We've made parts for other people's small appliances for years, and I want the next line to be our own product: a two-pad window cleaning robot. It's for people who can't reach the outside of their windows, or don't want to lean out to try. It wipes dry, on upright framed household panes, from either side. Plan for 60,000 a year. We have our own toolroom and lines, so I'd like as much of it as makes sense to come off our floor, and to go together on a bench line with ordinary screwdrivers.

It has to be easy to place with one hand: no more than 330 x 160 x 130 mm and 1.25 kg, not counting cord and safety rope. It runs from the 24 V, 5 A mains adapter we already supply, which has a 5.5 x 2.1 mm barrel plug with an M8 x 0.75 locking ring, and it's rated at 80 W. People will clean a whole flat in one go, so it must work for an hour at a stretch. It has one button on the body and also answers our 38 kHz infrared remote. The cloths come off by hand for washing.

The thing that would sink us is one falling off a building. When it stops on the glass it must stay where it is, without sliding or swinging down. If the mains fails it has to hang on for at least 15 minutes, so someone can fetch it. If it does come off, a safety rope catches it after a metre's fall; take 300 N on the rope's anchorage. People will also lean on the handle when they put it up, so allow for a 200 N push, and they'll pull it off the pane without switching it off first.

---

The robot has to hang on a wall of glass and move at the same time, and whatever holds it must work through a cloth. I plan with 1,050 g, a weight of 10.3 N.

**Holding on through a leaky cloth**

Magnets need a second half on the far side of the pane, which is the side the owner can't reach. A small vacuum pump needs a tight seal, and cloth is not one. At 2.8 kPa air rushes through a gap at up to √(2 × 2,800 / 1.2) = 68 m/s, so 10 mm² of leak can pass 41 l/min. A fan tolerates that, so I use a fan.

Where should it pull? A fixed round cup between the pads is simple. In a length of 330 mm, two 135 mm pads leave 60 mm for it, and at 2.8 kPa that cup holds 2,800 × π × 0.03² = 8 N, less than the weight. So the air goes through the pads themselves. Each is 145 mm across, with axes 150 mm apart. If the suction reaches only to the hem's 58 mm radius, a pad gets 30 N; out to its edge it gets 46 N. I size the parts for 40 N, and check the grip at 30 N.

Air enters through the cloth and eighteen 10 mm holes in each disc, crosses a port in the base and runs along a duct 36 mm wide to the fan in the middle. A nitrile lip on each disc runs on the base's underside at 49 mm radius. It leans outward, so the outside air presses it shut.

The impeller is 56 mm across and turns at 28,000 rpm. Its tip speed is 82 m/s and ρu² is 8.1 kPa, of which I ask 35%. It is glass-filled nylon in two mouldings, welded together and balanced on its own motor.

**Walking without letting go**

One disc grips while its drive swings the body round it; the other slips and wipes; then they swap. With the body level, the weight asks 10.3 N × 75 mm = 0.77 N m of the gripping drive, and the other cloth's drag comes on top.

A bought planetary gearmotor standing on each disc axis would be more efficient. But it runs backward under load, so without a brake or a steady current only the cloths' grip would keep a stopped body from swinging. A worm lies flat, adds its friction at rest, and can be made on our own floor. I accept its 60% efficiency.

Each drive has a 28 mm brushless motor, a single-start module 1 worm and a 61-tooth wheel:
- Rated: 28 mN m × 61 × 0.6 = 1.0 N m, at 4,270 / 61 = 70 rpm.
- At the 1.5 A limit: 66 mN m gives 2.4 N m.

At that limit the wheel pushes the worm endways with 2.4 / 0.0307 = 78 N. The flange of a 5 x 10 x 4 bearing passes this to a 3 mm plastic wall at about 3 MPa. The wheel's shaft runs in two 688 bearings with centres 17.5 mm apart, and the upper one takes 78 × 12 / 17.5 = 53 N of this push. An Oldham coupling keeps thrust and misalignment away from the motor.

The worm is turned free-cutting steel. The acetal wheel is moulded on its stainless shaft, whose knurl is not drawn, and then hobbed, so that its teeth run true to the journals. The shaft's flats drive a die-cast zinc hub, on which the ABS disc is moulded.

The cloth is gathered by an elastic round a ring, and the ring snaps on the disc with four ramped catches. A pull by hand releases it.

**Stacking it under a handle**

Both motors and worms lie on one side of the duct, and the battery on the other. Base and duct cover meet on the worms' axis, 35.5 mm above the glass, so the worms' bearings and the motors drop into half seats and the cover closes them. Hollow dowels round the cover's screws line up both halves.

The handle needs finger room under it anyway, so the fan motor stands up inside its neck. The exhaust passes that motor, rises into the hollow handle and leaves through slots under the overhang. Some of it comes back down past board and drive motors and out through slots in the base.

The large pieces are ABS mouldings with walls of 2.0 to 2.2 mm, and 3.2 mm in the handle's cap, which suits 60,000 a year. The fan's mount is glass-filled nylon, the motors' angles are stamped from galvanised strip, and the gaskets are die-cut foam. Motors, bearings, battery, switch, jack and connectors are bought.

The board lies under a dark window that passes the remote's infrared. A second receiver looks out through the base, so that the remote also works through the pane when the robot is outside. All leads plug in along one edge of it, and none crosses a turning joint.

**When the mains drops**

Holding the fan at its full 46 W for 15 minutes takes 11.5 Wh, more than a 14.8 V, 600 mAh pack holds (8.9 Wh). A larger pack is weight on the wall. Instead the discs stop and the fan drops to 1.5 A, about 22,000 rpm. Suction falls with the square of speed to 1.7 kPa, or 18 N a pad over the hem's radius: 36 N in all, 3.5 times the weight. On 90% of the pack that lasts 0.54 Ah / 1.5 A = 21 minutes.

**Putting it together and opening it again**

Into the base go gasket, motors on their angles, worms and wheels, then the cover. The balanced fan unit, its hood, the board and the battery follow. The shell's two pairs of leads are long enough to plug in while it is held above the base. Six screws from below close the body, and the discs go on last, each with one M4 screw. For service the rope's loop is untied; the pads pull off and the discs come away first, because they hide most of the case screws.

**What I can promise, and what I can't yet**

- Size: met, 295 x 145 x 119 mm over pads and handle, within 330 x 160 x 130.
- Mass: met on paper. My tally of the pieces is nearer 1.12 kg than the planned 1.05, still under 1.25; to be weighed. It would add 7% to every load from the weight given here.
- Adapter and power: the jack takes the plug and its ring, but the power isn't shown yet. At rated torque wiping draws 1.9 + 2 × 0.65 + 0.04 = 3.24 A, or 78 W. With both drives at their limit it is 4.94 A, which leaves the adapter almost nothing spare. The current limits' tolerance can use that up, so the controller must cap the sum of both drives.
- An hour's work: to be tested. With the body level, the rated torque leaves only about 0.2 N m over the weight's share for the wiping cloth's drag; anything more draws on the peak. The wiping drive's own 1.0 N m turns its cloth only up to a friction of 1.0 / (30 × 0.059) = 0.56, less than the grip may need, so the cloth must slide more easily than it holds, or the motors must be larger. The 5 V regulator should run near 95 °C, and the worm flanks meet the wheel at a spot until they bed in.
- Button and remote: the button is provided, and so is the receiver that faces the glass. The one under the window isn't in the model yet and must be added to the board. There is no separate emergency stop.
- Washable cloths: the ring is drawn to snap off, but the pull it needs is still to be worked out and tested by hand.
- Staying put: to be tested. The worm's friction at rest, 0.12 / cos 20° = 0.128, only just beats the tangent of its lead angle, 0.112. At 60% efficiency the worm can run back once the fan's shaking has started it, and then only the cloths keep the body from swinging: at rest each pad takes half the weight at its axis, which needs a coefficient of 5.15 / 30 = 0.17, and 5.15 / 18 = 0.29 once the mains has failed. Before release it must hang still with the fan at its battery speed and the worms taken out. The cloth must also grip: hanging level on one pad at 30 N, which its ring passes to the glass at a mean radius of 59 mm, takes a friction coefficient of up to 0.77 / (30 × 0.059) + 10.3 / 30 = 0.78, for the turning moment and the weight itself, if the other pad helps with nothing. I can't count on that much from cloth on glass, so walking level stays open until the pile grips better or the suction is raised.
- 15 minutes without mains: 21 by calculation, to be tested. Hanging still then needs a coefficient of 10.3 / 36 = 0.29, so damp glass is the test that matters.
- Rope: to be tested. The 3.4 mm rope bears on 10 mm of the base's hole with about 9 MPa at 300 N. To stay at 300 N after a metre's fall, the rope must stretch about 74 mm, and one that does has yet to be specified.
- 200 N push: to be tested. I estimate a handle cap 2.4 mm thick good for only about 118 N as a lasting load. It would rely on a push being brief, which someone leaning on it may not keep to. So the cap is 3.2 mm thick, which in bending gives 118 × (3.2 / 2.4)² = 210 N, for about 5 g and 0.8 mm of height. Those 5% to spare rest on my estimate, so the cap must still be loaded with a lasting 200 N.
- Pulling it off while running: up to 2 × 46 = 92 N if the suction reaches the pads' edges, or 23 N for each of the neck's four screws. That is more than the 2 × 40 = 80 N I size for, so the handle and its screws must be checked again at 92 N. Whether the pad rings stay on is to be tested.
- Our own floor and bench line: partly met. The gearing and mouldings are ours, and the body closes with ordinary screws, but the bearings need a press, the nuts a spanner, and the impeller a welder and a balancing machine. Whether the line may have these is a question for whoever set the brief, not yet answered.

Two limits come with the layout. Round pads with rounded edges leave 30 to 38 mm of each corner unwiped, measured on the diagonal. And there are no edge sensors: the robot feels a frame through its motors, so frameless glass is out.

design.py (build123d, millimetres) builds the pieces and their assembly, and ends with product, the parts list, where each made piece names the folder of its shop programs. Its other words: bodies: what moves as one, the first standing still; joins: how the copies of a body hold; joints: a tree, each at 0 in the pose drawn; holds_by: the pair that keeps a setting, or hand, or load; couples: gears, screws, belts and cables; cables: drawn only; order: each copy with the way it comes from, and how far; show: about six seconds of the product at work; stands: false if it is held, hung or bolted down; mounted: what a wall, door or bench holds; beside: lies by the product; yearly: how many are made in a year; spec: the ratings, loads, sizes and flows of such a product; drives: what moves each axis. Part 1 of 3:

FILE: design.py
"""Two-pad window cleaning robot. X runs from the rope end to the window end, Z away from the glass."""

import functools
import math

from build123d import *


# Mouldings in general
WALL = 2.0
RIB = 1.4
DRAFT = 1.0
RIB_DRAFT = 0.6
BOSS_R = 3.1
PILOT_D, CLEAR_D = 2.3, 3.2  # for 2.9 mm tapping screws
SMALL_PILOT_D = 1.75  # for 2.2 mm tapping screws
HEAD_ROOM_D = 6.4
SPIGOT, SPIGOT_PLAY = 1.0, 0.15  # a boss stands this deep in the piece that is screwed to it
LEAD_IN = 0.4

# Axes
DISC_X = 75.0
SPINE = 73.5  # centres of the body's half-round ends

# Top shell: its section runs from the seam over rim, step, flank and bevel
SHELL_WALL = 2.2
SEAM_Z = 29.0
SHELL_SECTION = [(69.2, SEAM_Z), (68.9, 40.0), (66.0, 40.8), (60.3, 58.5), (35.0, 79.8)]
SHELL_BLENDS = [1.2, -0.8, 2.5]  # a negative radius is hollow
DISH_WALL = [(61.5, 72.0), (30.5, 62.0)]
DISH_FLOOR = [(150.0, 64.3), (39.2, 70.1), (30.0, 79.3)]
DISH_BLEND, CREST_R = 17.0, 2.0
NECK_SEAT_Z, NECK_SEAT_DEPTH, NECK_R = 74.0, 1.0, 33.5
LEDGE_R = 23.2
NECK_KEY_W = 3.0
COMB_X, COMB_Z, COMB_SLOTS = (-60.0, -20.0), 57.0, {"button": (1.1, (-39.4, -37.0)), "supply": (1.8, (-45.3, -42.2))}  # the leads' diameter and lanes
NOTCH_X, NOTCH_R, NOTCH_Z = 136.6, 6.2, 39.6
ROPE_X, ROPE_HOLE_D, ROPE_D = 135.0, 6.0, 3.4
WINDOW_X, WINDOW_R, WINDOW_INNER_R, WINDOW_CORNER_R, WINDOW_T = 71.0, 38.0, 65.0, 3.0, 1.2
LAMP_X, LAMP_PITCH, LAMP_HOLE_D = 91.5, 11.5, 3.5
EYE_AT, EYE_SIZE = (75.0, -6.5), (12.0, 15.0)  # opening over the infrared receiver
SOUND_ROWS, SOUND_PITCH, SOUND_D = [(116.0, 4), (111.8, 3)], 4.0, 1.9
LABEL_X, LABEL_SIZE, LABEL_R, LABEL_T, LABEL_Z, LABEL_TILT = -63.0, (16.5, 51.5), 3.0, 0.3, 68.4, 3.0
BUTTON_X, JACK_X, PANEL_Z, PANEL_R = -84.0, -102.5, 65.3, 9.7
BUTTON_D, BUTTON_TRAVEL, BUTTON_TAGS, JACK_D, JACK_H, JACK_TAGS = 16.0, 1.0, 6.0, 8.0, 6.6, 5.0
CASE_SCREW_R, CASE_SCREW_ANGLE, TOWER_Z, TOWER_R = 55.0, 52.0, 44.0, 4.8
MID_SCREW_X = (-38.0, 0.0)  # the one on the battery's side stands out of its way

# Handle: an oval of four arcs; the other outlines are offsets from the cap's
CAP_HALF_LENGTH, CAP_HALF_WIDTH, CAP_END_R = 53.5, 36.5, 34.5
CAP_Z, CAP_T, CAP_EDGE_R = 115.6, 3.2, 1.8
TRAY_Z, TRAY_OFFSET, TRAY_EDGE_R, NECK_FLARE_R = 103.8, 7.2, 3.0, 5.0
RIM_Z, RIM_TOP_Z, RIM_FOOT_OFFSET, RIM_TOP_OFFSET = 107.8, 116.4, 6.9, 1.5
RIM_BORE_OFFSET, RIM_LEDGE, RIM_LEDGE_T, RIM_LAND = 5.0, 1.8, 2.4, 1.0
NECK_SCREW_R, NECK_BOSS_H = 27.2, 9.0
CAP_SCREW_AT, CAP_SCREW_Z = (38.0, 21.0), 106.3
EXHAUST_SLOTS, EXHAUST_W = [(43.5, 26.0), (47.5, 28.0), (51.5, 26.0), (55.5, 14.0)], 2.2  # place and length

# Base
BASE_Z, BASE_R, BASE_EDGE_R = 19.0, 68.0, 2.5
FLOOR_Z = BASE_Z + WALL
LIP_R, LIP_T, LIP_H = 66.8, 1.2, 2.5
SPLIT_Z = 35.5  # base and duct cover meet on the worms' axis
POCKET_R = 33.0
WORM_BAY = (47.6, 92.0, 20.0, 49.0)  # outside, x and y
DUCT_X, DUCT_Y = 48.5, 18.0
PORT_R, KEEL_W, KEEL_H = 45.0, 3.0, 8.0
GASKET_T, GASKET_GAP, GASKET_W = 1.5, 1.0, 3.2
SADDLE_X, SADDLE_Y, SADDLE_OPEN = 15.0, 51.0, 4.0
COVER_SCREWS = [((114.6, 0.0), (109.0, 0.0)), ((46.0, -27.0), (50.2, -23.1)), ((75.0, 55.0), (75.0, 48.0))]  # boss and the wall that it is tied to
EAR_R, EAR_T, COVER_EAR_T = 4.6, 3.0, 4.0
DOWEL_D, DOWEL_H, DOWEL_PLAY = 6.0, 2.0, 0.2  # the bosses end in hollow dowels, three round each wheel
GLASS_EYE_AT, GLASS_LAMP_AT = (14.0, 58.0), (24.0, 58.0)
COOLING_X, COOLING_PITCH, COOLING_SLOTS, COOLING_SIZE = 23.5, 4.0, 3, (14.0, 2.0)  # under each motor

# Duct cover
LID_Z, DECK_Z, DECK_R, INLET_D = 43.5, 52.0, 36.0, 25.5
NIPPLE_AT, NIPPLE_D, NIPPLE_H = (41.0, 14.5), 2.6, 3.0
WIRE_NOTCH = (8.0, 40.5)  # half width and root
HOOK_X, HOOK_W, HOOK_GAP = (21.0, 31.0), 4.0, 2.6  # over the motors' leads
FORK_X, FORK_Y, FORK_GAP = 55.0, 12.0, 1.0  # for the leads of the receiver that faces the glass

# Disc drives
MODULE, TEETH, PRESSURE_ANGLE, BACKLASH, WORM_PITCH_D = 1.0, 61, 20.0, 0.16, 9.0
HELIX = math.degrees(math.asin(MODULE / WORM_PITCH_D))  # the single-start worm's lead angle, and the wheel's helix; both are right-handed
FACE_MODULE = MODULE / math.cos(math.radians(HELIX))
WHEEL_R = FACE_MODULE * TEETH / 2
WHEEL_LEAD = 2 * math.pi * WHEEL_R / math.tan(math.radians(HELIX))
WHEEL_W, WHEEL_RIM_R, WHEEL_WEB, WHEEL_HUB_R, WHEEL_HUB_Z = 8.0, 27.2, 2.4, 7.6, (-7.5, 2.2)
WORM_D, WORM_ROOT_D, WORM_LEAD = WORM_PITCH_D + 2 * MODULE, WORM_PITCH_D - 2.5 * MODULE, math.pi * FACE_MODULE
WORM_Y = WHEEL_R + WORM_PITCH_D / 2  # the backlash lets the mouldings be 0.2 out here
WORM_X, WORM_L, WORM_THREAD_L, WORM_BODY_D, WORM_JOURNAL_D = 53.5, 39.0, 14.0, 6.4, 5.008  # the journals with the interference of their fit
WORM_MESH = DISC_X - WORM_X
WORM_GROOVE_W = WORM_LEAD / 2 - 2.5 * MODULE * math.tan(math.radians(PRESSURE_ANGLE)) + BACKLASH / 2
WORM_CENTRE_D = 1.8  # centre hole in its far end
THRUST_BORE, THRUST_D, THRUST_W, THRUST_RING_D, THRUST_FLANGE_D, THRUST_FLANGE_T = 5.0, 10.0, 4.0, 6.5, 11.6, 0.8  # MF105, the worm's bearings
THRUST_SPAN, THRUST_SEAT_T = 13.0, 3.0  # the bearings' faces lie THRUST_SPAN to each side of the mesh
SEAT_PRESS, SEAT_NIP, END_PLAY = 0.08, 0.04, 0.1  # of bearings in moulded seats: on the diameter, whole and split, and along the shaft at a shoulder
MOTOR_X, MOTOR_D, MOTOR_L, MOTOR_SHAFT_D, MOTOR_SHAFT_L = 46.0, 28.0, 38.0, 4.0, 6.3  # size 2838
MOTOR_PLAY = 0.1  # of its tail in the saddles
MOTOR_BOSS_D, MOTOR_BOSS_H, MOTOR_HOLES, MOTOR_LEAD_Y = 8.0, 1.2, 16.0, 9.0
PLATE_W, PLATE_TOP, PLATE_T, PLATE_CORNER_R, M25_CLEAR_D = 23.0, 8.0, 1.2, 1.0, 2.7
FOOT_DROP, FOOT_L, FOOT_HOLE_X, FOOT_HOLES, FOOT_PIN_D = 9.5, 10.4, 6.5, 15.0, 2.4  # the plate's foot: under the axis, and from the motor's face
TANG_T, TANG_L, TANG_PLAY = 2.5, 4.2, 0.05  # on the motor's shaft and on the worm
COUPLING_D, COUPLING_L, COUPLING_SLOT = 9.0, 9.0, 4.1
COUPLING_X = (MOTOR_X + MOTOR_SHAFT_L + WORM_X) / 2
BEARING_BORE, BEARING_D, BEARING_W, BEARING_RING_D, BEARING_SHOULDER_D = 8.0, 16.0, 5.0, 10.6, 13.0  # 688
UPPER_BEARING_Z, BEARING_LAND = 38.5, 4.0
SHAFT_Z, COLLAR_D, FLATS, FLATS_L, SHAFT_TAP_D, SHAFT_TAP_PITCH, SHAFT_TAP_L = 10.2, 10.0, 6.0, 10.0, 4.0, 0.7, 7.5
COLLAR_Z = (FLOOR_Z + BEARING_W - SHAFT_Z, UPPER_BEARING_Z - SHAFT_Z)
SHAFT_L = COLLAR_Z[1] + BEARING_W

# Discs, rings and pads
PAD_R, PAD_H, PAD_T, HEM_R = 72.5, 15.0, 4.0, 58.0
ELASTIC_R, ELASTIC_Z, ELASTIC_D = 57.5, 13.2, 2.5
DISC_R, DISC_FOOT_Z, DISC_PLATE_Z, DISC_FLANGE_R = 52.0, 4.5, 13.5, 54.4
BOSS_OUTER_R, BOSS_TOP_Z, VANES, VANE_T, HOOP_R = 9.6, 18.0, 12, 1.6, 27.0
AIR_HOLE_D, AIR_HOLE_R = 10.0, (18.0, 35.5)
HUB_R, HUB_Z, HUB_FLOOR, HUB_NOSE_D, HUB_DRAFT = 5.7, 7.9, 2.0, 10.6, 0.55
FINS, FIN_R, FIN_T, FIN_Z = 8, 7.8, 1.6, (10.0, 16.0)
SEAL_R, SEAL_BEAD_H, SEAL_PLAY = (43.4, 46.0), 1.6, 0.05
SEAL_TIP_R, SEAL_LIP_T, SEAL_ANGLE, SEAL_BEND = 49.0, 0.8, 33.0, 0.5  # drawn free: the base bends the lip down by SEAL_BEND
CATCHES, CATCH_W, CATCH_T, CATCH_SLIT, BARB, BARB_Z = 4, 8.0, 1.1, 1.2, 0.4, 6.2
KEY_ANGLE, KEY_W, KEY_R, KEY_Z, KEY_FLARE, KEY_PLAY = 30.0, 5.0, 50.2, (10.0, 12.0), 3.0, 0.15  # KEY_Z: shoulder and tip
RING_RIBS, RING_PLAY, RIDGE_H = 24, 0.2, 0.4

# Fan
IMPELLER_R, IMPELLER_EYE_R, BLADES, BLADE_T, BLADE_SWEEP = 28.0, 11.0, 7, 1.3, 62.0
SHROUD_Z, SHROUD_T, BLADE_H, BLADE_SINK, BACK_T = 53.0, 1.5, 5.2, 0.7, 1.5
MOUTH_T, MOUTH_DEPTH = 1.2, 1.7  # the shroud's neck, in the deck's inlet
DIRECTOR_W, DIRECTOR_H, BALANCE_W, BALANCE_H = 0.7, 0.3, 1.6, 0.8
FAN_MOTOR_Z, FAN_MOTOR_D, FAN_MOTOR_L, FAN_BOSS_D, FAN_HOLES = 67.0, 28.0, 32.0, 10.0, 19.0
FAN_SHAFT_D, FAN_SHAFT_L, FAN_SHAFT_FLAT, FAN_COLLAR_D, FAN_THREAD_D = 3.17, 15.0, 1.3, 5.0, 2.5
MOUNT_R, MOUNT_TOP_Z, MOUNT_EAR_Z, MOUNT_SCREW_R, STRUTS, STRUT_H, BARREL_H = 32.0, 66.0, 57.0, 40.5, 6, 2.8, 16.0
FAN_PRESS, NOSE_Z, FAN_HUB_R, FAN_HUB_Z = 0.03, 54.8, 3.3, 62.4
FAN_WIRE_D, TROUGH_W, TROUGH_DEPTH = 1.3, 5.6, 1.4
FAN_GASKET_R = (MOUNT_R - 1, MOUNT_R + WALL + 1)
HOOD_WALL, HOOD_R, HOOD_TOP_Z, VENTS, VENT_R = 1.6, 22.4, 106.5, 6, (7.0, 18.5)

# Electrics
BOARD_X, BOARD_R, BOARD_EDGE_X, BOARD_Z, BOARD_T, BOARD_HOLE_D = 74.0, 50.0, 61.0, 49.0, 1.6, 2.4
BOARD_SCREWS = [(79.0, 25.0), (79.0, -25.0), (98.0, 20.0), (98.0, -20.0)]
BATTERY_SIZE, BATTERY_Y, BATTERY_PLAY, BATTERY_RIB_X = (58.0, 28.0, 25.0), -35.0, 0.4, 11.0
CUSHION_SIZE, CUSHION_Y, CUSHION_T, CUSHION_GAP = (50.0, 13.0), -29.0, 3.0, 2.0
BATTERY_Z = FLOOR_Z + CUSHION_GAP
JST = {"PH": (2.0, 1.9, 4.8, 6.25, 1.35), "XH": (2.5, 2.4, 6.1, 9.2, 2.3), "VH": (3.96, 0.0, 8.5, 13.4, 2.0)}  # pitch, added width, height, body before and behind the pins
SOCKETS = {"motor 1": ("XH", 5, 38.5), "motor 2": ("XH", 5, 22.5), "fan": ("XH", 4, 7.5), "button": ("PH", 2, -3.2),
           "supply": ("VH", 2, -12.0), "battery": ("XH", 3, -25.0), "glass eye": ("PH", 5, -38.0)}
PIN_HOLES = {"PH": 0.75, "XH": 1.0, "VH": 1.7}
PLUG_OUT, PLUG_GRIP = 2.0, 0.02
SENSOR_AT, SENSOR_SIZE = (86.0, 36.5), (12.0, 12.0, 7.2)
SENSOR_PORT = (2.4, 3.0, 6.5, 2.0, 4.8)  # two barbs that lie level toward -Y: neck, barb, length, offset, height

CARABINER_AT, CARABINER_ANGLE = (-72.5, -124.0), 45.0
CARABINER_LIFT, CARABINER_TILT = 2.6, 4.3
CARABINER_WIRE, CARABINER_ENDS, CARABINER_SPAN, GATE_D = 3.2, (6.5, 10.5), 30.5, 4.2
KNUCKLE_SIZE, GATE_RIVET_D, GATE_RIVET_AT = (2.0, 2.4, 4.0), 1.8, 4.5

HANK_AT, HANK_ANGLE, HANK_L, HANK_WAIST_R, HANK_SPREAD, HANK_LOOPS, HANK_WRAPS = (-132.5, -122.0), -19.5, 86.0, 6.5, 13.5, 16, 6

UP = (Align.CENTER, Align.CENTER, Align.MIN)
DOWN = (Align.CENTER, Align.CENTER, Align.MAX)
ENDS = (-1, 1)


def polar(r, angle):
    return r * math.cos(math.radians(angle)), r * math.sin(math.radians(angle))


def lean(height, angle=DRAFT):
    return height * math.tan(math.radians(angle))


DISCS = [(e * DISC_X, 0) for e in ENDS]
CASE_SCREWS = [((x, s * CASE_SCREW_R), s * 90) for x, s in zip(MID_SCREW_X, ENDS)] + [
    ((e * (SPINE + polar(CASE_SCREW_R, CASE_SCREW_ANGLE)[0]), s * polar(CASE_SCREW_R, CASE_SCREW_ANGLE)[1]), s * (90 - e * (90 - CASE_SCREW_ANGLE)))
    for e in ENDS for s in ENDS]  # place, and the direction of the nearest wall
COVER_BOSSES = [((e * x, y), (e * u, v)) for e in ENDS for (x, y), (u, v) in COVER_SCREWS]
CORNERS = (45, 135, 225, 315)
NECK_SCREWS = [polar(NECK_SCREW_R, a) for a in CORNERS]
MOUNT_SCREWS = [polar(MOUNT_SCREW_R, a) for a in CORNERS]
FOOT_SCREWS = [(e * (MOTOR_X + FOOT_HOLE_X), WORM_Y + s * FOOT_HOLES / 2) for e in ENDS for s in ENDS]
FOOT_Z = SPLIT_Z - FOOT_DROP
CAP_SCREWS = [(e * CAP_SCREW_AT[0], s * CAP_SCREW_AT[1]) for e in ENDS for s in ENDS]
LABEL_PLANE = Plane(Pos(LABEL_X, 0, LABEL_Z) * Rot(0, -LABEL_TILT, 0))


# Drafted features. Each has its full size at z0 and narrows toward z1, upward or downward.

def drafted(sketch, z0, z1, angle=RIB_DRAFT):
    solids = [Solid.extrude_taper(f if f.normal_at().Z > 0 else -f, (0, 0, abs(z1 - z0)), angle) for f in sketch.faces()]
    return [(s if z1 > z0 else s.mirror(Plane.XY)).moved(Pos(0, 0, z0)) for s in solids]


def posts(places, r, z0, z1, angle=RIB_DRAFT):
    way = 1 if z1 > z0 else -1
    planes = [Plane((x, y, z0), x_dir=(1, 0, 0), z_dir=(0, 0, way)) for x, y in places]
    if not angle:
        return [Solid.make_cylinder(r, abs(z1 - z0), p) for p in planes]
    return [Solid.make_cone(r, r - lean(abs(z1 - z0), angle), abs(z1 - z0), p) for p in planes]


def holes(places, d, z0, z1):
    return posts(places, d / 2, z0, z1, 0)


def lead_ins(places, d, z, way, size=LEAD_IN):
    """Chamfers at the mouth of holes that run from z upward (1) or downward (-1)."""
    return posts(places, d / 2 + size, z, z + way * (size + 0.1), 45)


def pilots(places, z0, z1, d=PILOT_D):
    """Cored holes for tapping screws, from their chamfered mouth at z0."""
    return posts(places, d / 2, z0, z1, 0.55) + lead_ins(places, d, z0, 1 if z1 > z0 else -1, 0.3)


def bearing_seats(mouth, floor):
    """A bore that leads the ring in with draft and grips it, straight, down to its floor."""
    way = 1 if floor > mouth else -1
    land, bore = floor - way * BEARING_LAND, BEARING_D - SEAT_PRESS
    return holes(DISCS, bore, land, floor) + posts(DISCS, bore / 2 + lean(abs(land - mouth), 20), mouth, land, 20)


def block(x0, x1, y0, y1, z0, z1, angle=RIB_DRAFT):
    face = Face.make_rect(abs(x1 - x0), abs(y1 - y0)).moved(Pos((x0 + x1) / 2, (y0 + y1) / 2))
    return drafted(face, z0, z1, angle) if angle else [Solid.extrude(face.moved(Pos(0, 0, z0)), (0, 0, z1 - z0))]


def tie(at, direction, start, end, z0, z1, thickness=RIB, angle=RIB_DRAFT):
    """A rib that runs from start to end, measured from a place along a direction."""
    return [s.moved(Location((*at, 0), direction)) for s in block(start, end, -thickness / 2, thickness / 2, z0, z1, angle)]


def round_x(d, x0, x1):
    """A round seat on the worms' axis."""
    return [Solid.make_cylinder(d / 2, abs(x1 - x0), Plane((min(x0, x1), WORM_Y, SPLIT_Z), z_dir=(1, 0, 0)))]


def all_round(solids, count, start=0.0):
    return [s.rotate(Axis.Z, start + k * 360 / count) for k in range(count) for s in solids]


def both_ends(solids):
    return solids + [s.mirror(Plane.YZ) for s in solids]


def section(points, blends=()):
    """A closed outline with some corners blended: blends lists (corner, radius)."""
    with BuildSketch() as outline:
        with BuildLine():
            Polyline(*points, close=True)
        make_face()
        for corner, radius in blends:
            fillet(outline.vertices().sort_by_distance((*corner, 0))[0], radius)
    return outline.sketch


def turned(points, blends=()):
    with BuildPart() as body:
        revolve(Plane.XZ * section(points, blends), Axis.Z)
    return body.part


def oblong(points, blends=()):
    """The solid that a half section sweeps round the body's spine."""
    half = Plane.YZ.offset(SPINE) * section(points, blends)
    with BuildPart() as body:
        revolve(half, Axis((SPINE, 0, 0), (0, 0, -1)), 180)
        extrude(half, 2 * SPINE, dir=(-1, 0, 0))
        add(body.part.rotate(Axis.Z, 180))
    return body.part


def inset(points, depth):
    """An open line of (r, z) points, moved depth to its left."""
    normals = [Vector(a[1] - b[1], b[0] - a[0]).normalized() for a, b in zip(points, points[1:])]
    moves = [(m + n) * (depth / (1 + m.dot(n))) for m, n in zip(normals[:1] + normals, normals + normals[-1:])]
    return [(r + v.X, z + v.Y) for (r, z), v in zip(points, moves)]


# Shell and handle

@functools.cache
def under_dish(depth=0.0):
    """All that lies more than depth below the shell's top face, which rises to the handle."""
    line = inset(DISH_FLOOR, depth)
    return turned([(0, 0), (line[0][0], 0), *line, (0, line[-1][1])], [(line[1], DISH_BLEND + depth)])


@functools.cache
def shell_body(depth=0.0):
    """The shell's outer form, or the room that lies depth inside it."""
    line = inset(SHELL_SECTION, depth)
    foot = SEAM_Z - bool(depth)
    blends = [(p, max(r - depth, 0.5) if r > 0 else depth / 2 - r) for p, r in zip(line[1:], SHELL_BLENDS)]
    crest, root = inset(DISH_WALL, depth)
    top = NECK_SEAT_Z + NECK_SEAT_DEPTH if not depth else NECK_SEAT_Z - depth * WALL / SHELL_WALL
    with BuildPart() as body:
        add(oblong([(0, foot), (line[0][0], foot), *line[1:], (0, line[-1][1])], blends))
        add(oblong([(0, root[1]), root, crest, (crest[0], 90), (0, 90)]) - under_dish(depth), mode=Mode.SUBTRACT)
        split(bisect_by=Plane.XY.offset(top), keep=Keep.BOTTOM)
        if not depth:
            bevel = body.faces().filter_by(lambda face: face.bounding_box().min.Z < PANEL_Z < face.bounding_box().max.Z)
            fillet(bevel.edges().filter_by_position(Axis.Z, PANEL_Z, top), CREST_R)
    return body.part


def window_outline(grow=0.0):
    with BuildSketch() as outline:
        with Locations((WINDOW_X / 2, 0)):
            SlotCenterToCenter(WINDOW_X, 2 * (WINDOW_R + grow))
        Circle(WINDOW_INNER_R - grow, mode=Mode.SUBTRACT)
        fillet(outline.vertices().group_by(Axis.X)[0], WINDOW_CORNER_R + grow)
    return outline.sketch


def window_layer(grow, depth):
    """What lies over the window's outline, down to depth below the top face."""
    with BuildPart() as layer:
        extrude(Pos(0, 0, PANEL_Z - 5) * window_outline(grow), 15)
        add(under_dish(depth), mode=Mode.SUBTRACT)
    return layer.part


def label_outline(grow=0.0):
    with BuildSketch() as outline:
        RectangleRounded(LABEL_SIZE[0] + 2 * grow, LABEL_SIZE[1] + 2 * grow, LABEL_R + grow)
    return outline.sketch


def slot(x0, x1, r, y=0.0):
    with BuildSketch() as outline:
        with Locations(((x0 + x1) / 2, y)):
            SlotCenterToCenter(abs(x1 - x0), 2 * r)
    return outline.sketch


def shell_pads(depth):
    """Where the wall steps inward, by depth, under the window, the button's panel and the rope notches."""
    return [window_layer(depth, WINDOW_T + depth),
            *drafted(slot(JACK_X, BUTTON_X, PANEL_R + depth + 0.1), PANEL_Z + 4, PANEL_Z - depth, DRAFT),
            *both_ends(drafted(slot(NOTCH_X, NOTCH_X + 20, NOTCH_R + depth + 0.3), 70, NOTCH_Z - depth))]


def lead_combs():
    """Slotted ribs under the top face, into which the leads of button and jack are pressed."""
    slots = [(d, y) for d, lanes in COMB_SLOTS.values() for y in lanes]
    tip, first, last = COMB_Z - 2.5, min(y for _, y in slots) - 2.6, max(y for _, y in slots) + 2.2
    with BuildPart() as combs:
        for x in COMB_X:
            add(block(x - RIB / 2 - 0.1, x + RIB / 2 + 0.1, first, last, 70, tip))
            add([s for d, y in slots for s in tie((x, y), 0, -2, 2, tip, COMB_Z + d / 2 + 0.1, d + 0.1)], mode=Mode.SUBTRACT)
    return combs.part


def make_top_shell():
    ropes = [(e * ROPE_X, 0) for e in ENDS]
    screws = [at for at, _ in CASE_SCREWS]
    with BuildPart() as room:
        add(shell_body(SHELL_WALL))
        add(shell_pads(WALL), mode=Mode.SUBTRACT)
        add(posts(screws, BOSS_R + 0.2, 70, TOWER_Z), mode=Mode.SUBTRACT)
        add([s for at, way in CASE_SCREWS for s in tie(at, way, 2, 12, 70, TOWER_Z + 3, RIB + 0.3)], mode=Mode.SUBTRACT)
        # Two ribs shut the battery's cradle
        add(both_ends(block(BATTERY_RIB_X, BATTERY_RIB_X + RIB + 0.3, -BASE_R, BATTERY_Y - BATTERY_SIZE[1] / 2 - 0.1, 70, BATTERY_Z + 16)), mode=Mode.SUBTRACT)
        add(lead_combs(), mode=Mode.SUBTRACT)
        add(posts(ropes, ROPE_HOLE_D / 2 + WALL + 0.2, NOTCH_Z, SEAM_Z) + both_ends(block(ROPE_X, ROPE_X + 10, -4.2, 4.2, NOTCH_Z, SEAM_Z)), mode=Mode.SUBTRACT)
    with BuildPart() as shell:
        add(shell_body())
        add(room.part, mode=Mode.SUBTRACT)
        # Rope notches and holes
        add(both_ends(drafted(slot(NOTCH_X, NOTCH_X + 20, NOTCH_R + 0.3), 70, NOTCH_Z)), mode=Mode.SUBTRACT)
        add(holes(ropes, ROPE_HOLE_D, SEAM_Z, NOTCH_Z) + lead_ins(ropes, ROPE_HOLE_D, NOTCH_Z, -1), mode=Mode.SUBTRACT)
        add(both_ends(drafted(slot(ROPE_X - 0.2, ROPE_X + 2, ROPE_HOLE_D / 2 + 0.2), SEAM_Z, NOTCH_Z - WALL)), mode=Mode.SUBTRACT)  # cored against sink
        # Window's recess, with the openings for lamps and receiver; sound holes
        add(window_layer(0.15, WINDOW_T), mode=Mode.SUBTRACT)
        with BuildSketch(Plane.XY.offset(PANEL_Z - 5)):
            with Locations((LAMP_X, 0)), GridLocations(0, LAMP_PITCH, 1, 3):
                Circle(LAMP_HOLE_D / 2)
            with Locations(EYE_AT):
                RectangleRounded(*EYE_SIZE, 1)
            for x, count in SOUND_ROWS:
                with Locations((x, 0)), GridLocations(0, SOUND_PITCH, 1, count):
                    Circle(SOUND_D / 2)
        extrude(amount=12, mode=Mode.SUBTRACT)
        # Label's recess, and the sunken panel for button and jack
        extrude(LABEL_PLANE * label_outline(0.2), 2, mode=Mode.SUBTRACT)
        add(drafted(slot(JACK_X, BUTTON_X, PANEL_R + 0.3), PANEL_Z + 4, PANEL_Z, 4), mode=Mode.SUBTRACT)
        add(holes([(BUTTON_X, 0)], BUTTON_D + 0.2, PANEL_Z - 4, PANEL_Z) + holes([(JACK_X, 0)], JACK_D + 0.2, PANEL_Z - 4, PANEL_Z), mode=Mode.SUBTRACT)
        # Handle's seat with its key, and the hood's opening
        with BuildSketch(Plane.XY.offset(NECK_SEAT_Z)):
            Circle(NECK_R + 0.2)
            with Locations((-NECK_R, 0)):
                Rectangle(2 * WALL, NECK_KEY_W, mode=Mode.SUBTRACT)
        extrude(amount=NECK_SEAT_DEPTH, mode=Mode.SUBTRACT)
        with BuildSketch(Plane.XY.offset(NECK_SEAT_Z)):
            Circle(LEDGE_R)
            with Locations(*NECK_SCREWS):
                Circle(CLEAR_D / 2)
        extrude(amount=-WALL - 1, mode=Mode.SUBTRACT)
        add(pilots(screws, TOWER_Z, TOWER_Z + 15), mode=Mode.SUBTRACT)
    return shell.part


def make_window():
    with BuildPart() as window:
        add(window_layer(0, WINDOW_T))
        add(under_dish(), mode=Mode.INTERSECT)
    return window.part


def make_label():
    with BuildPart() as label:
        extrude(label_outline(), LABEL_T)
    return label.part


def oval(grow):
    """The cap's outline, grown all round."""
    centre, rise = CAP_HALF_LENGTH - CAP_END_R, CAP_HALF_WIDTH - CAP_END_R
    drop = (centre**2 - rise**2) / (2 * rise)
    x, y = polar(CAP_END_R + grow, math.degrees(math.atan2(drop, centre)))
    x += centre
    with BuildSketch() as outline:
        with BuildLine():
            for e in ENDS:
                ThreePointArc((e * x, -e * y), (e * (CAP_HALF_LENGTH + grow), 0), (e * x, e * y))
                ThreePointArc((e * x, e * y), (0, e * (CAP_HALF_WIDTH + grow)), (-e * x, e * y))
        make_face()
    return outline.sketch


def oval_step(grow0, z0, grow1, z1):
    """A length of oval cone, from its wide end to its narrow one."""
    return drafted(oval(grow0), z0, z1, math.degrees(math.atan2(grow0 - grow1, abs(z1 - z0))))


def neck_body(depth=0.0):
    """The round neck that flares into the handle's tray, or the room depth inside it."""
    r, top = NECK_R - depth, TRAY_Z + depth
    corner, reach = (r + lean(top - NECK_SEAT_Z), top), NECK_R + NECK_FLARE_R + 0.9
    return turned([(0, NECK_SEAT_Z), (r, NECK_SEAT_Z), corner, (reach, top), (reach, top + 1), (0, top + 1)], [(corner, NECK_FLARE_R + depth)])


def make_handle_neck():
    lip = RIM_BORE_OFFSET - SPIGOT_PLAY
    seat = CAP_SCREW_Z + WALL
    with BuildPart() as neck:
        add(drafted(oval(TRAY_OFFSET), RIM_Z, TRAY_Z, 2))
        fillet(neck.edges().group_by(Axis.Z)[0], TRAY_EDGE_R)
        extrude(Pos(0, 0, RIM_Z) * oval(lip), SPIGOT)
        add(neck_body())
        add(oval_step(lip - 1.2, RIM_Z + SPIGOT, lip - 1.4, TRAY_Z + WALL), mode=Mode.SUBTRACT)
        add(neck_body(WALL), mode=Mode.SUBTRACT)
        # Bosses for the screws from inside the shell, and the key's notch
        add(posts(NECK_SCREWS, BOSS_R, NECK_SEAT_Z, NECK_SEAT_Z + NECK_BOSS_H))
        add([s for a in CORNERS for s in tie((0, 0), a, NECK_SCREW_R + 2, NECK_R - 1, NECK_SEAT_Z, NECK_SEAT_Z + NECK_BOSS_H - 1)])
        add(pilots(NECK_SCREWS, NECK_SEAT_Z, NECK_SEAT_Z + NECK_BOSS_H), mode=Mode.SUBTRACT)
        add(tie((0, 0), 180, NECK_R - 3, NECK_R + 1, NECK_SEAT_Z, NECK_SEAT_Z + NECK_SEAT_DEPTH + 0.1, NECK_KEY_W + 0.4, 0), mode=Mode.SUBTRACT)
        # Sunken seats for the cap's screws
        add(posts(CAP_SCREWS, TOWER_R, TRAY_Z + 1, seat + SPIGOT, DRAFT))
        add(holes(CAP_SCREWS, HEAD_ROOM_D, TRAY_Z - 1, CAP_SCREW_Z) + holes(CAP_SCREWS, 2 * (BOSS_R + SPIGOT_PLAY), seat, seat + SPIGOT), mode=Mode.SUBTRACT)
        add(holes(CAP_SCREWS, CLEAR_D, CAP_SCREW_Z, seat), mode=Mode.SUBTRACT)
        # Exhaust slots under the overhang
        with BuildSketch(Plane.XY.offset(TRAY_Z)):
            for x, length in EXHAUST_SLOTS:
                with Locations((x, 0), (-x, 0)):
                    SlotOverall(length, EXHAUST_W, rotation=90)
        extrude(amount=WALL, mode=Mode.SUBTRACT)
    return neck.part


def make_chrome_rim():
    bore_top, ledge = RIM_Z + SPIGOT + 0.2, CAP_Z - RIM_LEDGE_T
    with BuildPart() as rim:
        extrude(Pos(0, 0, RIM_Z) * oval(RIM_FOOT_OFFSET), RIM_LAND)
        add(oval_step(RIM_FOOT_OFFSET, RIM_Z + RIM_LAND, RIM_TOP_OFFSET, RIM_TOP_Z))
        extrude(Pos(0, 0, RIM_Z) * oval(RIM_BORE_OFFSET), bore_top - RIM_Z, mode=Mode.SUBTRACT)
        add(oval_step(RIM_BORE_OFFSET - 0.3, bore_top, RIM_TOP_OFFSET - 0.2, ledge), mode=Mode.SUBTRACT)
        extrude(Pos(0, 0, ledge) * oval(-RIM_LEDGE), CAP_Z - ledge, mode=Mode.SUBTRACT)
        extrude(Pos(0, 0, CAP_Z) * oval(SPIGOT_PLAY), CAP_T, mode=Mode.SUBTRACT)
    return rim.part


def make_handle_cap():
    seat = CAP_SCREW_Z + WALL
    with BuildPart() as cap:
        add(drafted(oval(0), CAP_Z, CAP_Z + CAP_T, 2))
        fillet(cap.edges().group_by(Axis.Z)[-1], CAP_EDGE_R)
        add(posts(CAP_SCREWS, BOSS_R + 0.1, CAP_Z, seat))
        add(pilots(CAP_SCREWS, seat, CAP_Z + 0.8), mode=Mode.SUBTRACT)
    return cap.part


# Base and duct cover

THRUST_SEATS = [[DISC_X + e * (THRUST_SPAN + THRUST_FLANGE_T + END_PLAY + t) for t in (0, THRUST_SEAT_T)] for e in ENDS]
THRUST_RIB_Y = WORM_Y - THRUST_D / 2 - 1.4
MOTOR_NOTCH = (WORM_Y - PLATE_W / 2 - 0.4, WORM_BAY[3] - WALL + 0.1)
MOTOR_LANE = WORM_Y + MOTOR_LEAD_Y


def gear_case(z0, z1, depth=0.0):
    """Both wheel pockets with their worm bays, from the outside or depth inside the wall."""
    x0, x1, y0, y1 = WORM_BAY
    end = x1 - depth * THRUST_SEAT_T / WALL
    return both_ends(posts(DISCS[1:], POCKET_R + WALL - depth, z0, z1) + block(x0 + depth, end, y0, y1 - depth, z0, z1))


def duct_outline(grow):
    """The duct runs between the two wheel pockets."""
    with BuildSketch() as outline:
        Rectangle(2 * DISC_X, 2 * (DUCT_Y + grow))
        with Locations(*DISCS):
            Circle(POCKET_R + WALL - grow, mode=Mode.SUBTRACT)
        fillet(outline.vertices(), 1.0)
    return outline.sketch


def gasket_outline(grow=0.0):
    with BuildSketch() as outline:
        add(duct_outline((WALL + GASKET_W) / 2 + grow))
        add(duct_outline((WALL - GASKET_W) / 2 - grow), mode=Mode.SUBTRACT)
    return outline.sketch


def thrust_ribs(z):
    """The walls that carry the worm's bearings, from floor or ceiling to the split; the far one widens the bay's end."""
    near, (far, _) = THRUST_SEATS
    return both_ends(block(*near, THRUST_RIB_Y, WORM_BAY[3] - 1, z, SPLIT_Z) + block(far + 0.05, far + WALL, THRUST_RIB_Y, WORM_Y, z, SPLIT_Z))


def drive_seats():
    """Half of each lies in the base and half in the cover: the seats that clamp the worms' bearings, and the motors' saddles."""
    seats = [s for x0, x1 in THRUST_SEATS for s in round_x(THRUST_D - SEAT_NIP, x0 - (x1 - x0) / 4, x1 + (x1 - x0) / 4)]
    return both_ends(seats + round_x(MOTOR_D + MOTOR_PLAY, MOTOR_X - MOTOR_L, MOTOR_X))


def towards(a, b):
    return math.degrees(math.atan2(b[1] - a[1], b[0] - a[0]))


def make_base():
    inner, foot = LIP_R - LIP_T, BASE_R - lean(SEAM_Z - BASE_Z, 2)
    ropes = [(e * ROPE_X, 0) for e in ENDS]
    towers = [at for at, _ in CASE_SCREWS]
    bosses = [at for at, _ in COVER_BOSSES]
    pins = [(e * (MOTOR_X + FOOT_HOLE_X), WORM_Y) for e in ENDS]
    battery_x = BATTERY_SIZE[0] / 2 + BATTERY_PLAY
    with BuildPart() as base:
        add(oblong([(0, BASE_Z), (foot, BASE_Z), (BASE_R, SEAM_Z), (LIP_R, SEAM_Z), (LIP_R - 0.1, SEAM_Z + LIP_H - LEAD_IN), (LIP_R - 0.1 - LEAD_IN, SEAM_Z + LIP_H),
                    (inner, SEAM_Z + LIP_H), (inner - 0.2, FLOOR_Z), (0, FLOOR_Z)], [((foot, BASE_Z), BASE_EDGE_R), ((inner, FLOOR_Z), 1.0)]))
        # Duct, wheel pockets and worm bays
        add(block(-DUCT_X, DUCT_X, -DUCT_Y - WALL, DUCT_Y + WALL, FLOOR_Z, SPLIT_Z))
        add(block(-DUCT_X - 1, DUCT_X + 1, -DUCT_Y, DUCT_Y, SPLIT_Z, FLOOR_Z), mode=Mode.SUBTRACT)
        add(gear_case(FLOOR_Z, SPLIT_Z))
        add(gear_case(SPLIT_Z, FLOOR_Z, WALL), mode=Mode.SUBTRACT)
        add(both_ends(block(WORM_BAY[0] - 1, WORM_BAY[0] + WALL + 1, *MOTOR_NOTCH, SPLIT_Z, FOOT_Z)), mode=Mode.SUBTRACT)
        add(thrust_ribs(FLOOR_Z))
        # Bosses and a pin for the foot of each motor's plate, and a saddle for its tail
        add(posts(FOOT_SCREWS, BOSS_R, FLOOR_Z, FOOT_Z) + posts(pins, FOOT_PIN_D / 2 + 0.6, FLOOR_Z, FOOT_Z))
        add(both_ends([s for at in FOOT_SCREWS[2:] for s in tie(at, 180, 0, 4, FLOOR_Z, FOOT_Z, 4.4)]))
        add(holes(pins, FOOT_PIN_D, FOOT_Z, FOOT_Z + PLATE_T) + posts(pins, FOOT_PIN_D / 2, FOOT_Z + PLATE_T, FOOT_Z + PLATE_T + 0.8, 25))
        add(pilots(FOOT_SCREWS, FOOT_Z, FLOOR_Z - 0.85), mode=Mode.SUBTRACT)
        add(both_ends(block(SADDLE_X - 0.9, SADDLE_X + 0.9, DUCT_Y + 1, SADDLE_Y, FLOOR_Z, SPLIT_Z - SADDLE_OPEN)))
        add(drive_seats(), mode=Mode.SUBTRACT)
        extrude(Pos(0, 0, SPLIT_Z) * gasket_outline(0.2), -GASKET_GAP, mode=Mode.SUBTRACT)
        # Air ports, inside the lip seals
        with BuildSketch(Plane.XY.offset(BASE_Z)):
            with Locations(*DISCS):
                Circle(PORT_R)
            add(duct_outline(-0.6), mode=Mode.INTERSECT)
            Rectangle(2 * DISC_X, KEEL_W, mode=Mode.SUBTRACT)
        extrude(amount=WALL, mode=Mode.SUBTRACT)
        # A keel bridges both ports and keeps the floor flat where the seals run
        add(tie((0, 0), 0, POCKET_R + 1 - DISC_X, DISC_X - POCKET_R - 1, FLOOR_Z, FLOOR_Z + KEEL_H))
        # Slots outside the seals: some of the fan's exhaust comes down the neck, passes board and motors, and leaves here
        with BuildSketch(Plane.XY.offset(BASE_Z)):
            with Locations(*[(e * COOLING_X, WORM_Y) for e in ENDS]), GridLocations(COOLING_PITCH, 0, COOLING_SLOTS, 1):
                SlotOverall(*COOLING_SIZE, rotation=90)
        extrude(amount=WALL, mode=Mode.SUBTRACT)
        # Lower bearings' seats
        add(posts(DISCS, BEARING_D / 2 + WALL, FLOOR_Z, FLOOR_Z + BEARING_W))
        add(bearing_seats(FLOOR_Z + BEARING_W, FLOOR_Z), mode=Mode.SUBTRACT)
        add(holes(DISCS, BEARING_SHOULDER_D, BASE_Z, FLOOR_Z), mode=Mode.SUBTRACT)
        # Bosses for the cover, which end in its dowels
        add(posts(bosses, BOSS_R + 0.3, FLOOR_Z, SPLIT_Z) + holes(bosses, DOWEL_D, SPLIT_Z, SPLIT_Z + DOWEL_H - LEAD_IN)
            + posts(bosses, DOWEL_D / 2, SPLIT_Z + DOWEL_H - LEAD_IN, SPLIT_Z + DOWEL_H, 40))
        add([s for at, wall in COVER_BOSSES for s in tie(at, towards(at, wall), 2, math.dist(at, wall), FLOOR_Z, SPLIT_Z - 1.5)])
        add(pilots(bosses, SPLIT_Z + DOWEL_H, FLOOR_Z + 2), mode=Mode.SUBTRACT)
        # Towers for the six case screws
        add(posts(towers, TOWER_R + 0.3, FLOOR_Z, TOWER_Z + SPIGOT))
        add(posts(towers, HEAD_ROOM_D / 2 + 0.1, BASE_Z, TOWER_Z - WALL) + holes(towers, CLEAR_D, TOWER_Z - WALL, TOWER_Z)
            + holes(towers, 2 * (BOSS_R + SPIGOT_PLAY), TOWER_Z, TOWER_Z + SPIGOT), mode=Mode.SUBTRACT)
        # Rope tubes
        add(both_ends(drafted(slot(ROPE_X, SPINE + LIP_R - ROPE_HOLE_D / 2 - WALL + 0.6, ROPE_HOLE_D / 2 + WALL), FLOOR_Z - 0.5, SEAM_Z)))
        add(both_ends(block(ROPE_X, ROPE_X + 10, -6, 6, SEAM_Z, SEAM_Z + LIP_H, 0)), mode=Mode.SUBTRACT)
        add(posts(ropes, ROPE_HOLE_D / 2, SEAM_Z, BASE_Z), mode=Mode.SUBTRACT)
        # Battery's cradle, open to the side
        add(both_ends(block(battery_x, battery_x + RIB + 0.2, BATTERY_Y - 9, -DUCT_Y - 1, FLOOR_Z, FLOOR_Z + 10)))
        # Sockets of the receiver and the lamp that face the glass
        x, y = GLASS_EYE_AT
        add(block(x - 4.6, x + 4.6, y - 5.1, y + 5.1, FLOOR_Z, FLOOR_Z + 2.5, 0))
        add(block(x - 3.1, x + 3.1, y - 3.6, y + 3.6, FLOOR_Z, FLOOR_Z + 2.5, 0), mode=Mode.SUBTRACT)
        add(holes([GLASS_EYE_AT], 4.6, BASE_Z, FLOOR_Z) + holes([GLASS_LAMP_AT], 3.1, BASE_Z, FLOOR_Z), mode=Mode.SUBTRACT)
    return base.part


def deck_outline():
    """The roof over duct, motors and battery, on which the fan stands."""
    with BuildSketch() as outline:
        Circle(DECK_R)
        with Locations((0, (SADDLE_Y - DUCT_Y - WALL - 0.3) / 2)):
            Rectangle(2 * (WORM_BAY[0] + WALL), SADDLE_Y + DUCT_Y + WALL + 0.3)
        with Locations(*MOUNT_SCREWS[2:]):
            Circle(EAR_R + 1)
        with Locations(*DISCS):
            Circle(POCKET_R - 0.5, mode=Mode.SUBTRACT)
        with Locations((0, WIRE_NOTCH[1] + 10)):
            RectangleRounded(2 * WIRE_NOTCH[0], 20, 2, mode=Mode.SUBTRACT)
    return outline.sketch


def hook_windows():
    """The steel that forms the hooks' undersides comes up through the deck."""
    return [s for x in HOOK_X for s in block(x - HOOK_W / 2 - 0.3, x + HOOK_W / 2 + 0.3, MOTOR_LANE - 4, MOTOR_LANE + 3.4, DECK_Z - WALL, DECK_Z + HOOK_GAP, 3)]


def make_duct_cover():
    roof, ceiling, seat_top = DECK_Z - WALL, LID_Z - WALL, UPPER_BEARING_Z + BEARING_W + END_PLAY
    ears = [at for at, _ in COVER_BOSSES]
    (x0, _, y0, y1), side = WORM_BAY, DUCT_Y + WALL
    with BuildPart() as chimney:
        add(block(-x0 - WALL, x0 + WALL, -side - 0.15, side + 0.15, roof, SPLIT_Z))
        end_wall = section([(x0 + 0.1, LID_Z - 1), (x0 + WALL + 0.1, LID_Z - 1), (x0 + WALL, roof), (x0, roof)])
        add(both_ends([Solid.extrude((Plane.XZ.offset(1 - y0) * end_wall).face(), (0, y1 - y0 + 0.8, 0))] + block(x0 - 1.6, x0 + 1, y0 - 1, y0 + 2.4, roof, LID_Z - 1)))
        side_wall = section([(1 - side, SPLIT_Z), (-side - 0.55, SPLIT_Z), (-side - 0.35, DECK_Z), (1 - side, DECK_Z)])
        add(both_ends([Solid.extrude((Plane.YZ.offset(DECK_R + 3) * side_wall).face(), (x0 - DECK_R - 1, 0, 0))]))
        extrude(Pos(0, 0, roof) * deck_outline(), WALL)
        add(posts(DISCS, POCKET_R + 0.1, DECK_Z, SPLIT_Z), mode=Mode.SUBTRACT)
    with BuildPart() as duct:
        add(block(-DUCT_X, DUCT_X, -DUCT_Y, DUCT_Y, SPLIT_Z, roof))
        add(posts(DISCS, POCKET_R + WALL + 0.2, roof, SPLIT_Z), mode=Mode.SUBTRACT)
    with BuildPart() as cover:
        add(gear_case(SPLIT_Z, LID_Z))
        add(chimney.part)
        add(posts(ears, EAR_R, SPLIT_Z, SPLIT_Z + COVER_EAR_T, DRAFT))
        add([s for at, wall in COVER_BOSSES for s in tie(at, towards(at, wall), 0, math.dist(at, wall) + 1, SPLIT_Z, SPLIT_Z + COVER_EAR_T, 2 * EAR_R - 0.4, DRAFT)])
        add(gear_case(SPLIT_Z, ceiling, WALL), mode=Mode.SUBTRACT)
        add(duct.part, mode=Mode.SUBTRACT)
        add(both_ends(block(x0 - 1, x0 + WALL + 1, MOTOR_NOTCH[0], MOTOR_NOTCH[1] - 0.3, SPLIT_Z, SPLIT_Z + COUPLING_D / 2 + 1)), mode=Mode.SUBTRACT)
        # Seats of the worms' bearings and the motors, and ribs that press the battery on its cushion
        add(thrust_ribs(ceiling))
        add(both_ends(block(SADDLE_X - 0.9, SADDLE_X + 0.9, DUCT_Y + 1, SADDLE_Y - 0.3, roof, SPLIT_Z + SADDLE_OPEN)
                      + block(BATTERY_RIB_X, BATTERY_RIB_X + RIB, -DECK_R + 2.5, -DUCT_Y - 1, roof, BATTERY_Z + BATTERY_SIZE[2])))
        add(drive_seats(), mode=Mode.SUBTRACT)
        # Upper bearings' sockets
        add(posts(DISCS, BEARING_D / 2 + WALL, ceiling, UPPER_BEARING_Z + 0.3) + posts(DISCS, BEARING_D / 2 + WALL, LID_Z, seat_top + 2.4, 10))
        add(bearing_seats(UPPER_BEARING_Z + 0.3, seat_top) + posts(DISCS, BEARING_SHOULDER_D / 2, seat_top, seat_top + 0.6, 15), mode=Mode.SUBTRACT)
        # Fan's inlet and bosses, board's bosses, and the pressure nipple
        add(posts(MOUNT_SCREWS, BOSS_R, DECK_Z, MOUNT_EAR_Z + SPIGOT) + posts(BOARD_SCREWS, 2.5, LID_Z, BOARD_Z) + posts([NIPPLE_AT], NIPPLE_D / 2 + 0.1, DECK_Z, DECK_Z + NIPPLE_H, 2))
        add(holes([(0, 0)], INLET_D, roof, DECK_Z) + holes([NIPPLE_AT], 1.1, roof, DECK_Z + NIPPLE_H), mode=Mode.SUBTRACT)
        add(pilots(MOUNT_SCREWS, MOUNT_EAR_Z + SPIGOT, roof + 1) + pilots(BOARD_SCREWS, BOARD_Z, LID_Z - 0.5, SMALL_PILOT_D), mode=Mode.SUBTRACT)
        add(holes(ears, CLEAR_D, SPLIT_Z, SPLIT_Z + COVER_EAR_T) + holes(ears, DOWEL_D + DOWEL_PLAY, SPLIT_Z, SPLIT_Z + DOWEL_H), mode=Mode.SUBTRACT)
        # Hooks over the motors' leads, and two forks for those of the receiver
        add([s for x in HOOK_X for s in block(x - HOOK_W / 2, x + HOOK_W / 2, MOTOR_LANE - 3, MOTOR_LANE + 4.9, DECK_Z, DECK_Z + HOOK_GAP + RIB)])
        add(hook_windows(), mode=Mode.SUBTRACT)
        add([s for y in ENDS for e in ENDS for s in tie((FORK_X + e * (FORK_GAP + RIB) / 2, y * FORK_Y), 90, -2, 2, LID_Z, BOARD_Z + 0.5)])
    return cover.part


def make_duct_gasket():
    with BuildPart() as gasket:
        extrude(gasket_outline(), GASKET_T)
    return gasket.part

# Disc drives

def wheel_outline():
    """Involute teeth, each flank an arc through root, pitch point and tip; one stands on +Y."""
    base_r = WHEEL_R * math.cos(math.radians(PRESSURE_ANGLE))
    roll = lambda r: math.tan(math.acos(base_r / r)) - math.acos(base_r / r)
    half = lambda r: math.degrees((WORM_LEAD - BACKLASH) / 4 / WHEEL_R + roll(WHEEL_R) - roll(r))
    radii = (WHEEL_R - 1.25 * MODULE, WHEEL_R, WHEEL_R + MODULE)
    edges = []
    for k in range(TEETH):
        a, b = 90 + k * 360 / TEETH, 90 + (k + 1) * 360 / TEETH
        rising, falling = [polar(r, a - half(r)) for r in radii], [polar(r, a + half(r)) for r in radii[::-1]]
        edges += [Edge.make_three_point_arc(*rising), Edge.make_line(rising[-1], falling[0]),
                  Edge.make_three_point_arc(*falling), Edge.make_line(falling[-1], polar(radii[0], b - half(radii[0])))]
    return Face(Wire(edges))


def wheel_body(rim):
    """Web, hub and ribs inside a toothed or a plain rim."""
    with BuildPart() as wheel:
        add(rim)
        add([s for e in ENDS for s in posts([(0, 0)], WHEEL_RIM_R, e * WHEEL_W / 2, e * WHEEL_WEB / 2, 3)], mode=Mode.SUBTRACT)
        add([s for z in WHEEL_HUB_Z for s in posts([(0, 0)], WHEEL_HUB_R, 0, z, DRAFT)])
        add(all_round(tie((0, 0), 0, WHEEL_HUB_R - 1, WHEEL_RIM_R + 0.5, 0, 0.3 - WHEEL_W / 2), 6))
        Cylinder(COLLAR_D / 2, 2 * WHEEL_W, mode=Mode.SUBTRACT)
    return wheel.part


def make_worm_wheel():
    twist = 360 * WHEEL_W / WHEEL_LEAD
    lowest = Location((0, 0, -WHEEL_W / 2), -twist / 2) * wheel_outline()
    return wheel_body(Solid.extrude_linear_with_rotation(lowest, (0, 0, -WHEEL_W / 2), (0, 0, WHEEL_W), twist))


def two_flats(across, z0, z1, direction=90):
    """What is milled off a shaft to leave two flats, which face along direction."""
    return all_round(tie((0, 0), 0, across / 2, across / 2 + 3, z0, z1, 10, 0), 2, direction)


def make_output_shaft():
    r, collar, (low, high) = BEARING_BORE / 2, COLLAR_D / 2, COLLAR_Z
    tap, core, drilled = SHAFT_TAP_D / 2, (SHAFT_TAP_D - SHAFT_TAP_PITCH) / 2, SHAFT_TAP_L + 3 * SHAFT_TAP_PITCH
    with BuildPart() as shaft:
        add(turned([(0, 0), (r - LEAD_IN, 0), (r, LEAD_IN), (r, low), (collar, low), (collar, high), (r, high), (r, SHAFT_L - LEAD_IN), (r - LEAD_IN, SHAFT_L), (0, SHAFT_L)]))
        add(two_flats(FLATS, 0, FLATS_L), mode=Mode.SUBTRACT)
        # M4 for the disc's screw
        add(turned([(0, 0), (tap, 0), (tap, SHAFT_TAP_L), (core, SHAFT_TAP_L), (core, drilled), (0, drilled + 0.6 * core)]), mode=Mode.SUBTRACT)
    return shaft.part


WORM_SHOULDERS = [WORM_MESH + e * THRUST_SPAN for e in ENDS]
WORM_THREAD = [WORM_MESH + e * WORM_THREAD_L / 2 for e in ENDS]
WORM_TURNS = 3  # to each side of the mesh, so that the groove runs out at both ends


def make_worm():
    journal, body, tip, root = WORM_JOURNAL_D / 2, WORM_BODY_D / 2, WORM_D / 2, WORM_ROOT_D / 2
    (near, far), (start, end) = WORM_SHOULDERS, WORM_THREAD
    out, centre = tip + 0.1, WORM_CENTRE_D / 2
    mouth = WORM_GROOVE_W / 2 + lean(out - root, PRESSURE_ANGLE)
    with BuildPart() as groove:
        path = Edge.make_helix(WORM_LEAD, WORM_LEAD, root)
        sweep(Plane.XZ * section([(root, -WORM_GROOVE_W / 2), (out, -mouth), (out, mouth), (root, WORM_GROOVE_W / 2)]), path, is_frenet=True)
    with BuildPart() as worm:
        add(turned([(0, 0), (journal - 0.3, 0), (journal, 0.3), (journal, near), (body, near), (body, start), (tip, start), (tip, end), (body, end), (body, far), (journal, far),
                    (journal, WORM_L - 0.3), (journal - 0.3, WORM_L), (centre, WORM_L), (0, WORM_L - centre)]))
        add(two_flats(TANG_T, 0, TANG_L, 0), mode=Mode.SUBTRACT)
        for k in range(-WORM_TURNS, WORM_TURNS):
            add(groove.part.moved(Pos(0, 0, WORM_MESH + k * WORM_LEAD)), mode=Mode.SUBTRACT, clean=False)
    return worm.part


def make_coupling():
    """Oldham coupling: it floats on the tangs of motor and worm, so that neither loads the other's bearings."""
    with BuildPart() as coupling:
        add([s for e in ENDS for s in posts([(0, 0)], COUPLING_D / 2, 0, e * COUPLING_L / 2, DRAFT)])
        for e, direction in zip(ENDS, (0, 90)):
            mouth = e * COUPLING_L / 2
            add(tie((0, 0), direction, -COUPLING_D, COUPLING_D, *sorted((mouth, mouth - e * COUPLING_SLOT)), TANG_T + TANG_PLAY, 0), mode=Mode.SUBTRACT)
            add(tie((0, 0), direction, -COUPLING_D, COUPLING_D, mouth, mouth - e * LEAD_IN, TANG_T + TANG_PLAY + 0.6, 45), mode=Mode.SUBTRACT)
    return coupling.part


def make_motor_plate():
    """An angle: the motor is screwed to its face, and its foot, on +Y, to the base."""
    inner = FOOT_DROP - PLATE_T
    side = section([(-PLATE_TOP, 0), (FOOT_DROP, 0), (FOOT_DROP, FOOT_L), (inner, FOOT_L), (inner, PLATE_T), (-PLATE_TOP, PLATE_T)], [((FOOT_DROP, 0), 2 * PLATE_T), ((inner, PLATE_T), PLATE_T)])
    with BuildPart() as plate:
        extrude(Plane.YZ * side, PLATE_W / 2, both=True)
        fillet(plate.edges().filter_by(Axis.Z).group_by(Axis.Y)[0] + plate.edges().filter_by(Axis.Y).group_by(Axis.Z)[-1], PLATE_CORNER_R)
        with BuildSketch():
            Circle(MOTOR_BOSS_D / 2 + 0.05)
            with GridLocations(MOTOR_HOLES, 0, 2, 1):
                Circle(M25_CLEAR_D / 2)
        extrude(amount=PLATE_T, mode=Mode.SUBTRACT)
        with BuildSketch(Plane.XZ.offset(-FOOT_DROP)), Locations((0, FOOT_HOLE_X)):
            Circle(FOOT_PIN_D / 2 + 0.05)
            with GridLocations(FOOT_HOLES, 0, 2, 1):
                Circle(CLEAR_D / 2)
        extrude(amount=PLATE_T, mode=Mode.SUBTRACT)
    return plate.part


def make_drive_motor():
    with BuildPart() as motor:
        Cylinder(MOTOR_D / 2, MOTOR_L, align=DOWN)
        fillet(motor.edges().filter_by(GeomType.CIRCLE), 0.6)
        add(holes([(0, 0)], MOTOR_BOSS_D, 0, MOTOR_BOSS_H))
        with Locations((-MOTOR_LEAD_Y, 0, -MOTOR_L)):
            Box(7, 2.4, 0.4, align=DOWN)  # grommet of its five leads
        add(holes([(0, 0)], MOTOR_SHAFT_D + 0.04, 1.9 - MOTOR_L, MOTOR_BOSS_H) + holes([(e * MOTOR_HOLES / 2, 0) for e in ENDS], 2.5, -4, 0), mode=Mode.SUBTRACT)
        add(holes([(0, 0)], MOTOR_D - 2, 7.9 - MOTOR_L, -4.9), mode=Mode.SUBTRACT)
    return motor.part


def make_drive_rotor():
    with BuildPart() as rotor:
        add(holes([(0, 0)], MOTOR_SHAFT_D, 2 - MOTOR_L, MOTOR_SHAFT_L) + holes([(0, 0)], MOTOR_D - 2.6, 8 - MOTOR_L, -5))
        chamfer(rotor.edges().sort_by(Axis.Z)[-1], 0.3)
        add(two_flats(TANG_T, MOTOR_SHAFT_L - TANG_L - 0.2, MOTOR_SHAFT_L), mode=Mode.SUBTRACT)
    return rotor.part


def ring(inner, outer, height):
    with BuildPart() as body:
        with BuildSketch():
            Circle(outer)
            Circle(inner, mode=Mode.SUBTRACT)
        extrude(amount=height)
    return body.part


def make_bearing_inner():
    return ring(BEARING_BORE / 2, BEARING_RING_D / 2, BEARING_W)


def make_bearing_outer():
    with BuildPart() as outer:
        add(ring(BEARING_RING_D / 2 + 0.05, BEARING_D / 2, BEARING_W))
        add([s for z in (0, BEARING_W - 0.3) for s in holes([(0, 0)], BEARING_SHOULDER_D, z, z + 0.3)], mode=Mode.SUBTRACT)
    return outer.part


def make_worm_bearing_inner():
    return ring(THRUST_BORE / 2, THRUST_RING_D / 2, THRUST_W)


def make_worm_bearing_outer():
    with BuildPart() as outer:
        Cylinder(THRUST_D / 2, THRUST_W, align=UP)
        Cylinder(THRUST_FLANGE_D / 2, THRUST_FLANGE_T, align=UP)
        Cylinder(THRUST_RING_D / 2 + 0.05, THRUST_W, align=UP, mode=Mode.SUBTRACT)
        add([s for z in (0, THRUST_W - 0.2) for s in holes([(0, 0)], THRUST_D - 1.2, z, z + 0.2)], mode=Mode.SUBTRACT)
    return outer.part


# Discs, rings and pads

DISC_TOP_Z = DISC_PLATE_Z + WALL
RING_BORE_R = DISC_R + RING_PLAY
BARB_R = RING_BORE_R + BARB
RING_WAIST_Z = BARB_Z + BARB + 0.1


def hub_body():
    """The hub's outside: a barrel with fins that key it in the disc, and a nose for the lower bearing's inner ring."""
    low, high = FIN_Z
    with BuildPart() as body:
        add(posts([(0, 0)], HUB_R, low, HUB_Z, DRAFT) + posts([(0, 0)], HUB_R, low, BOSS_TOP_Z, DRAFT) + posts([(0, 0)], HUB_NOSE_D / 2, BOSS_TOP_Z, FLOOR_Z, DRAFT))
        add(all_round(tie((0, 0), 0, HUB_R - 1, FIN_R, low, high, FIN_T, DRAFT), FINS))
    return body.part
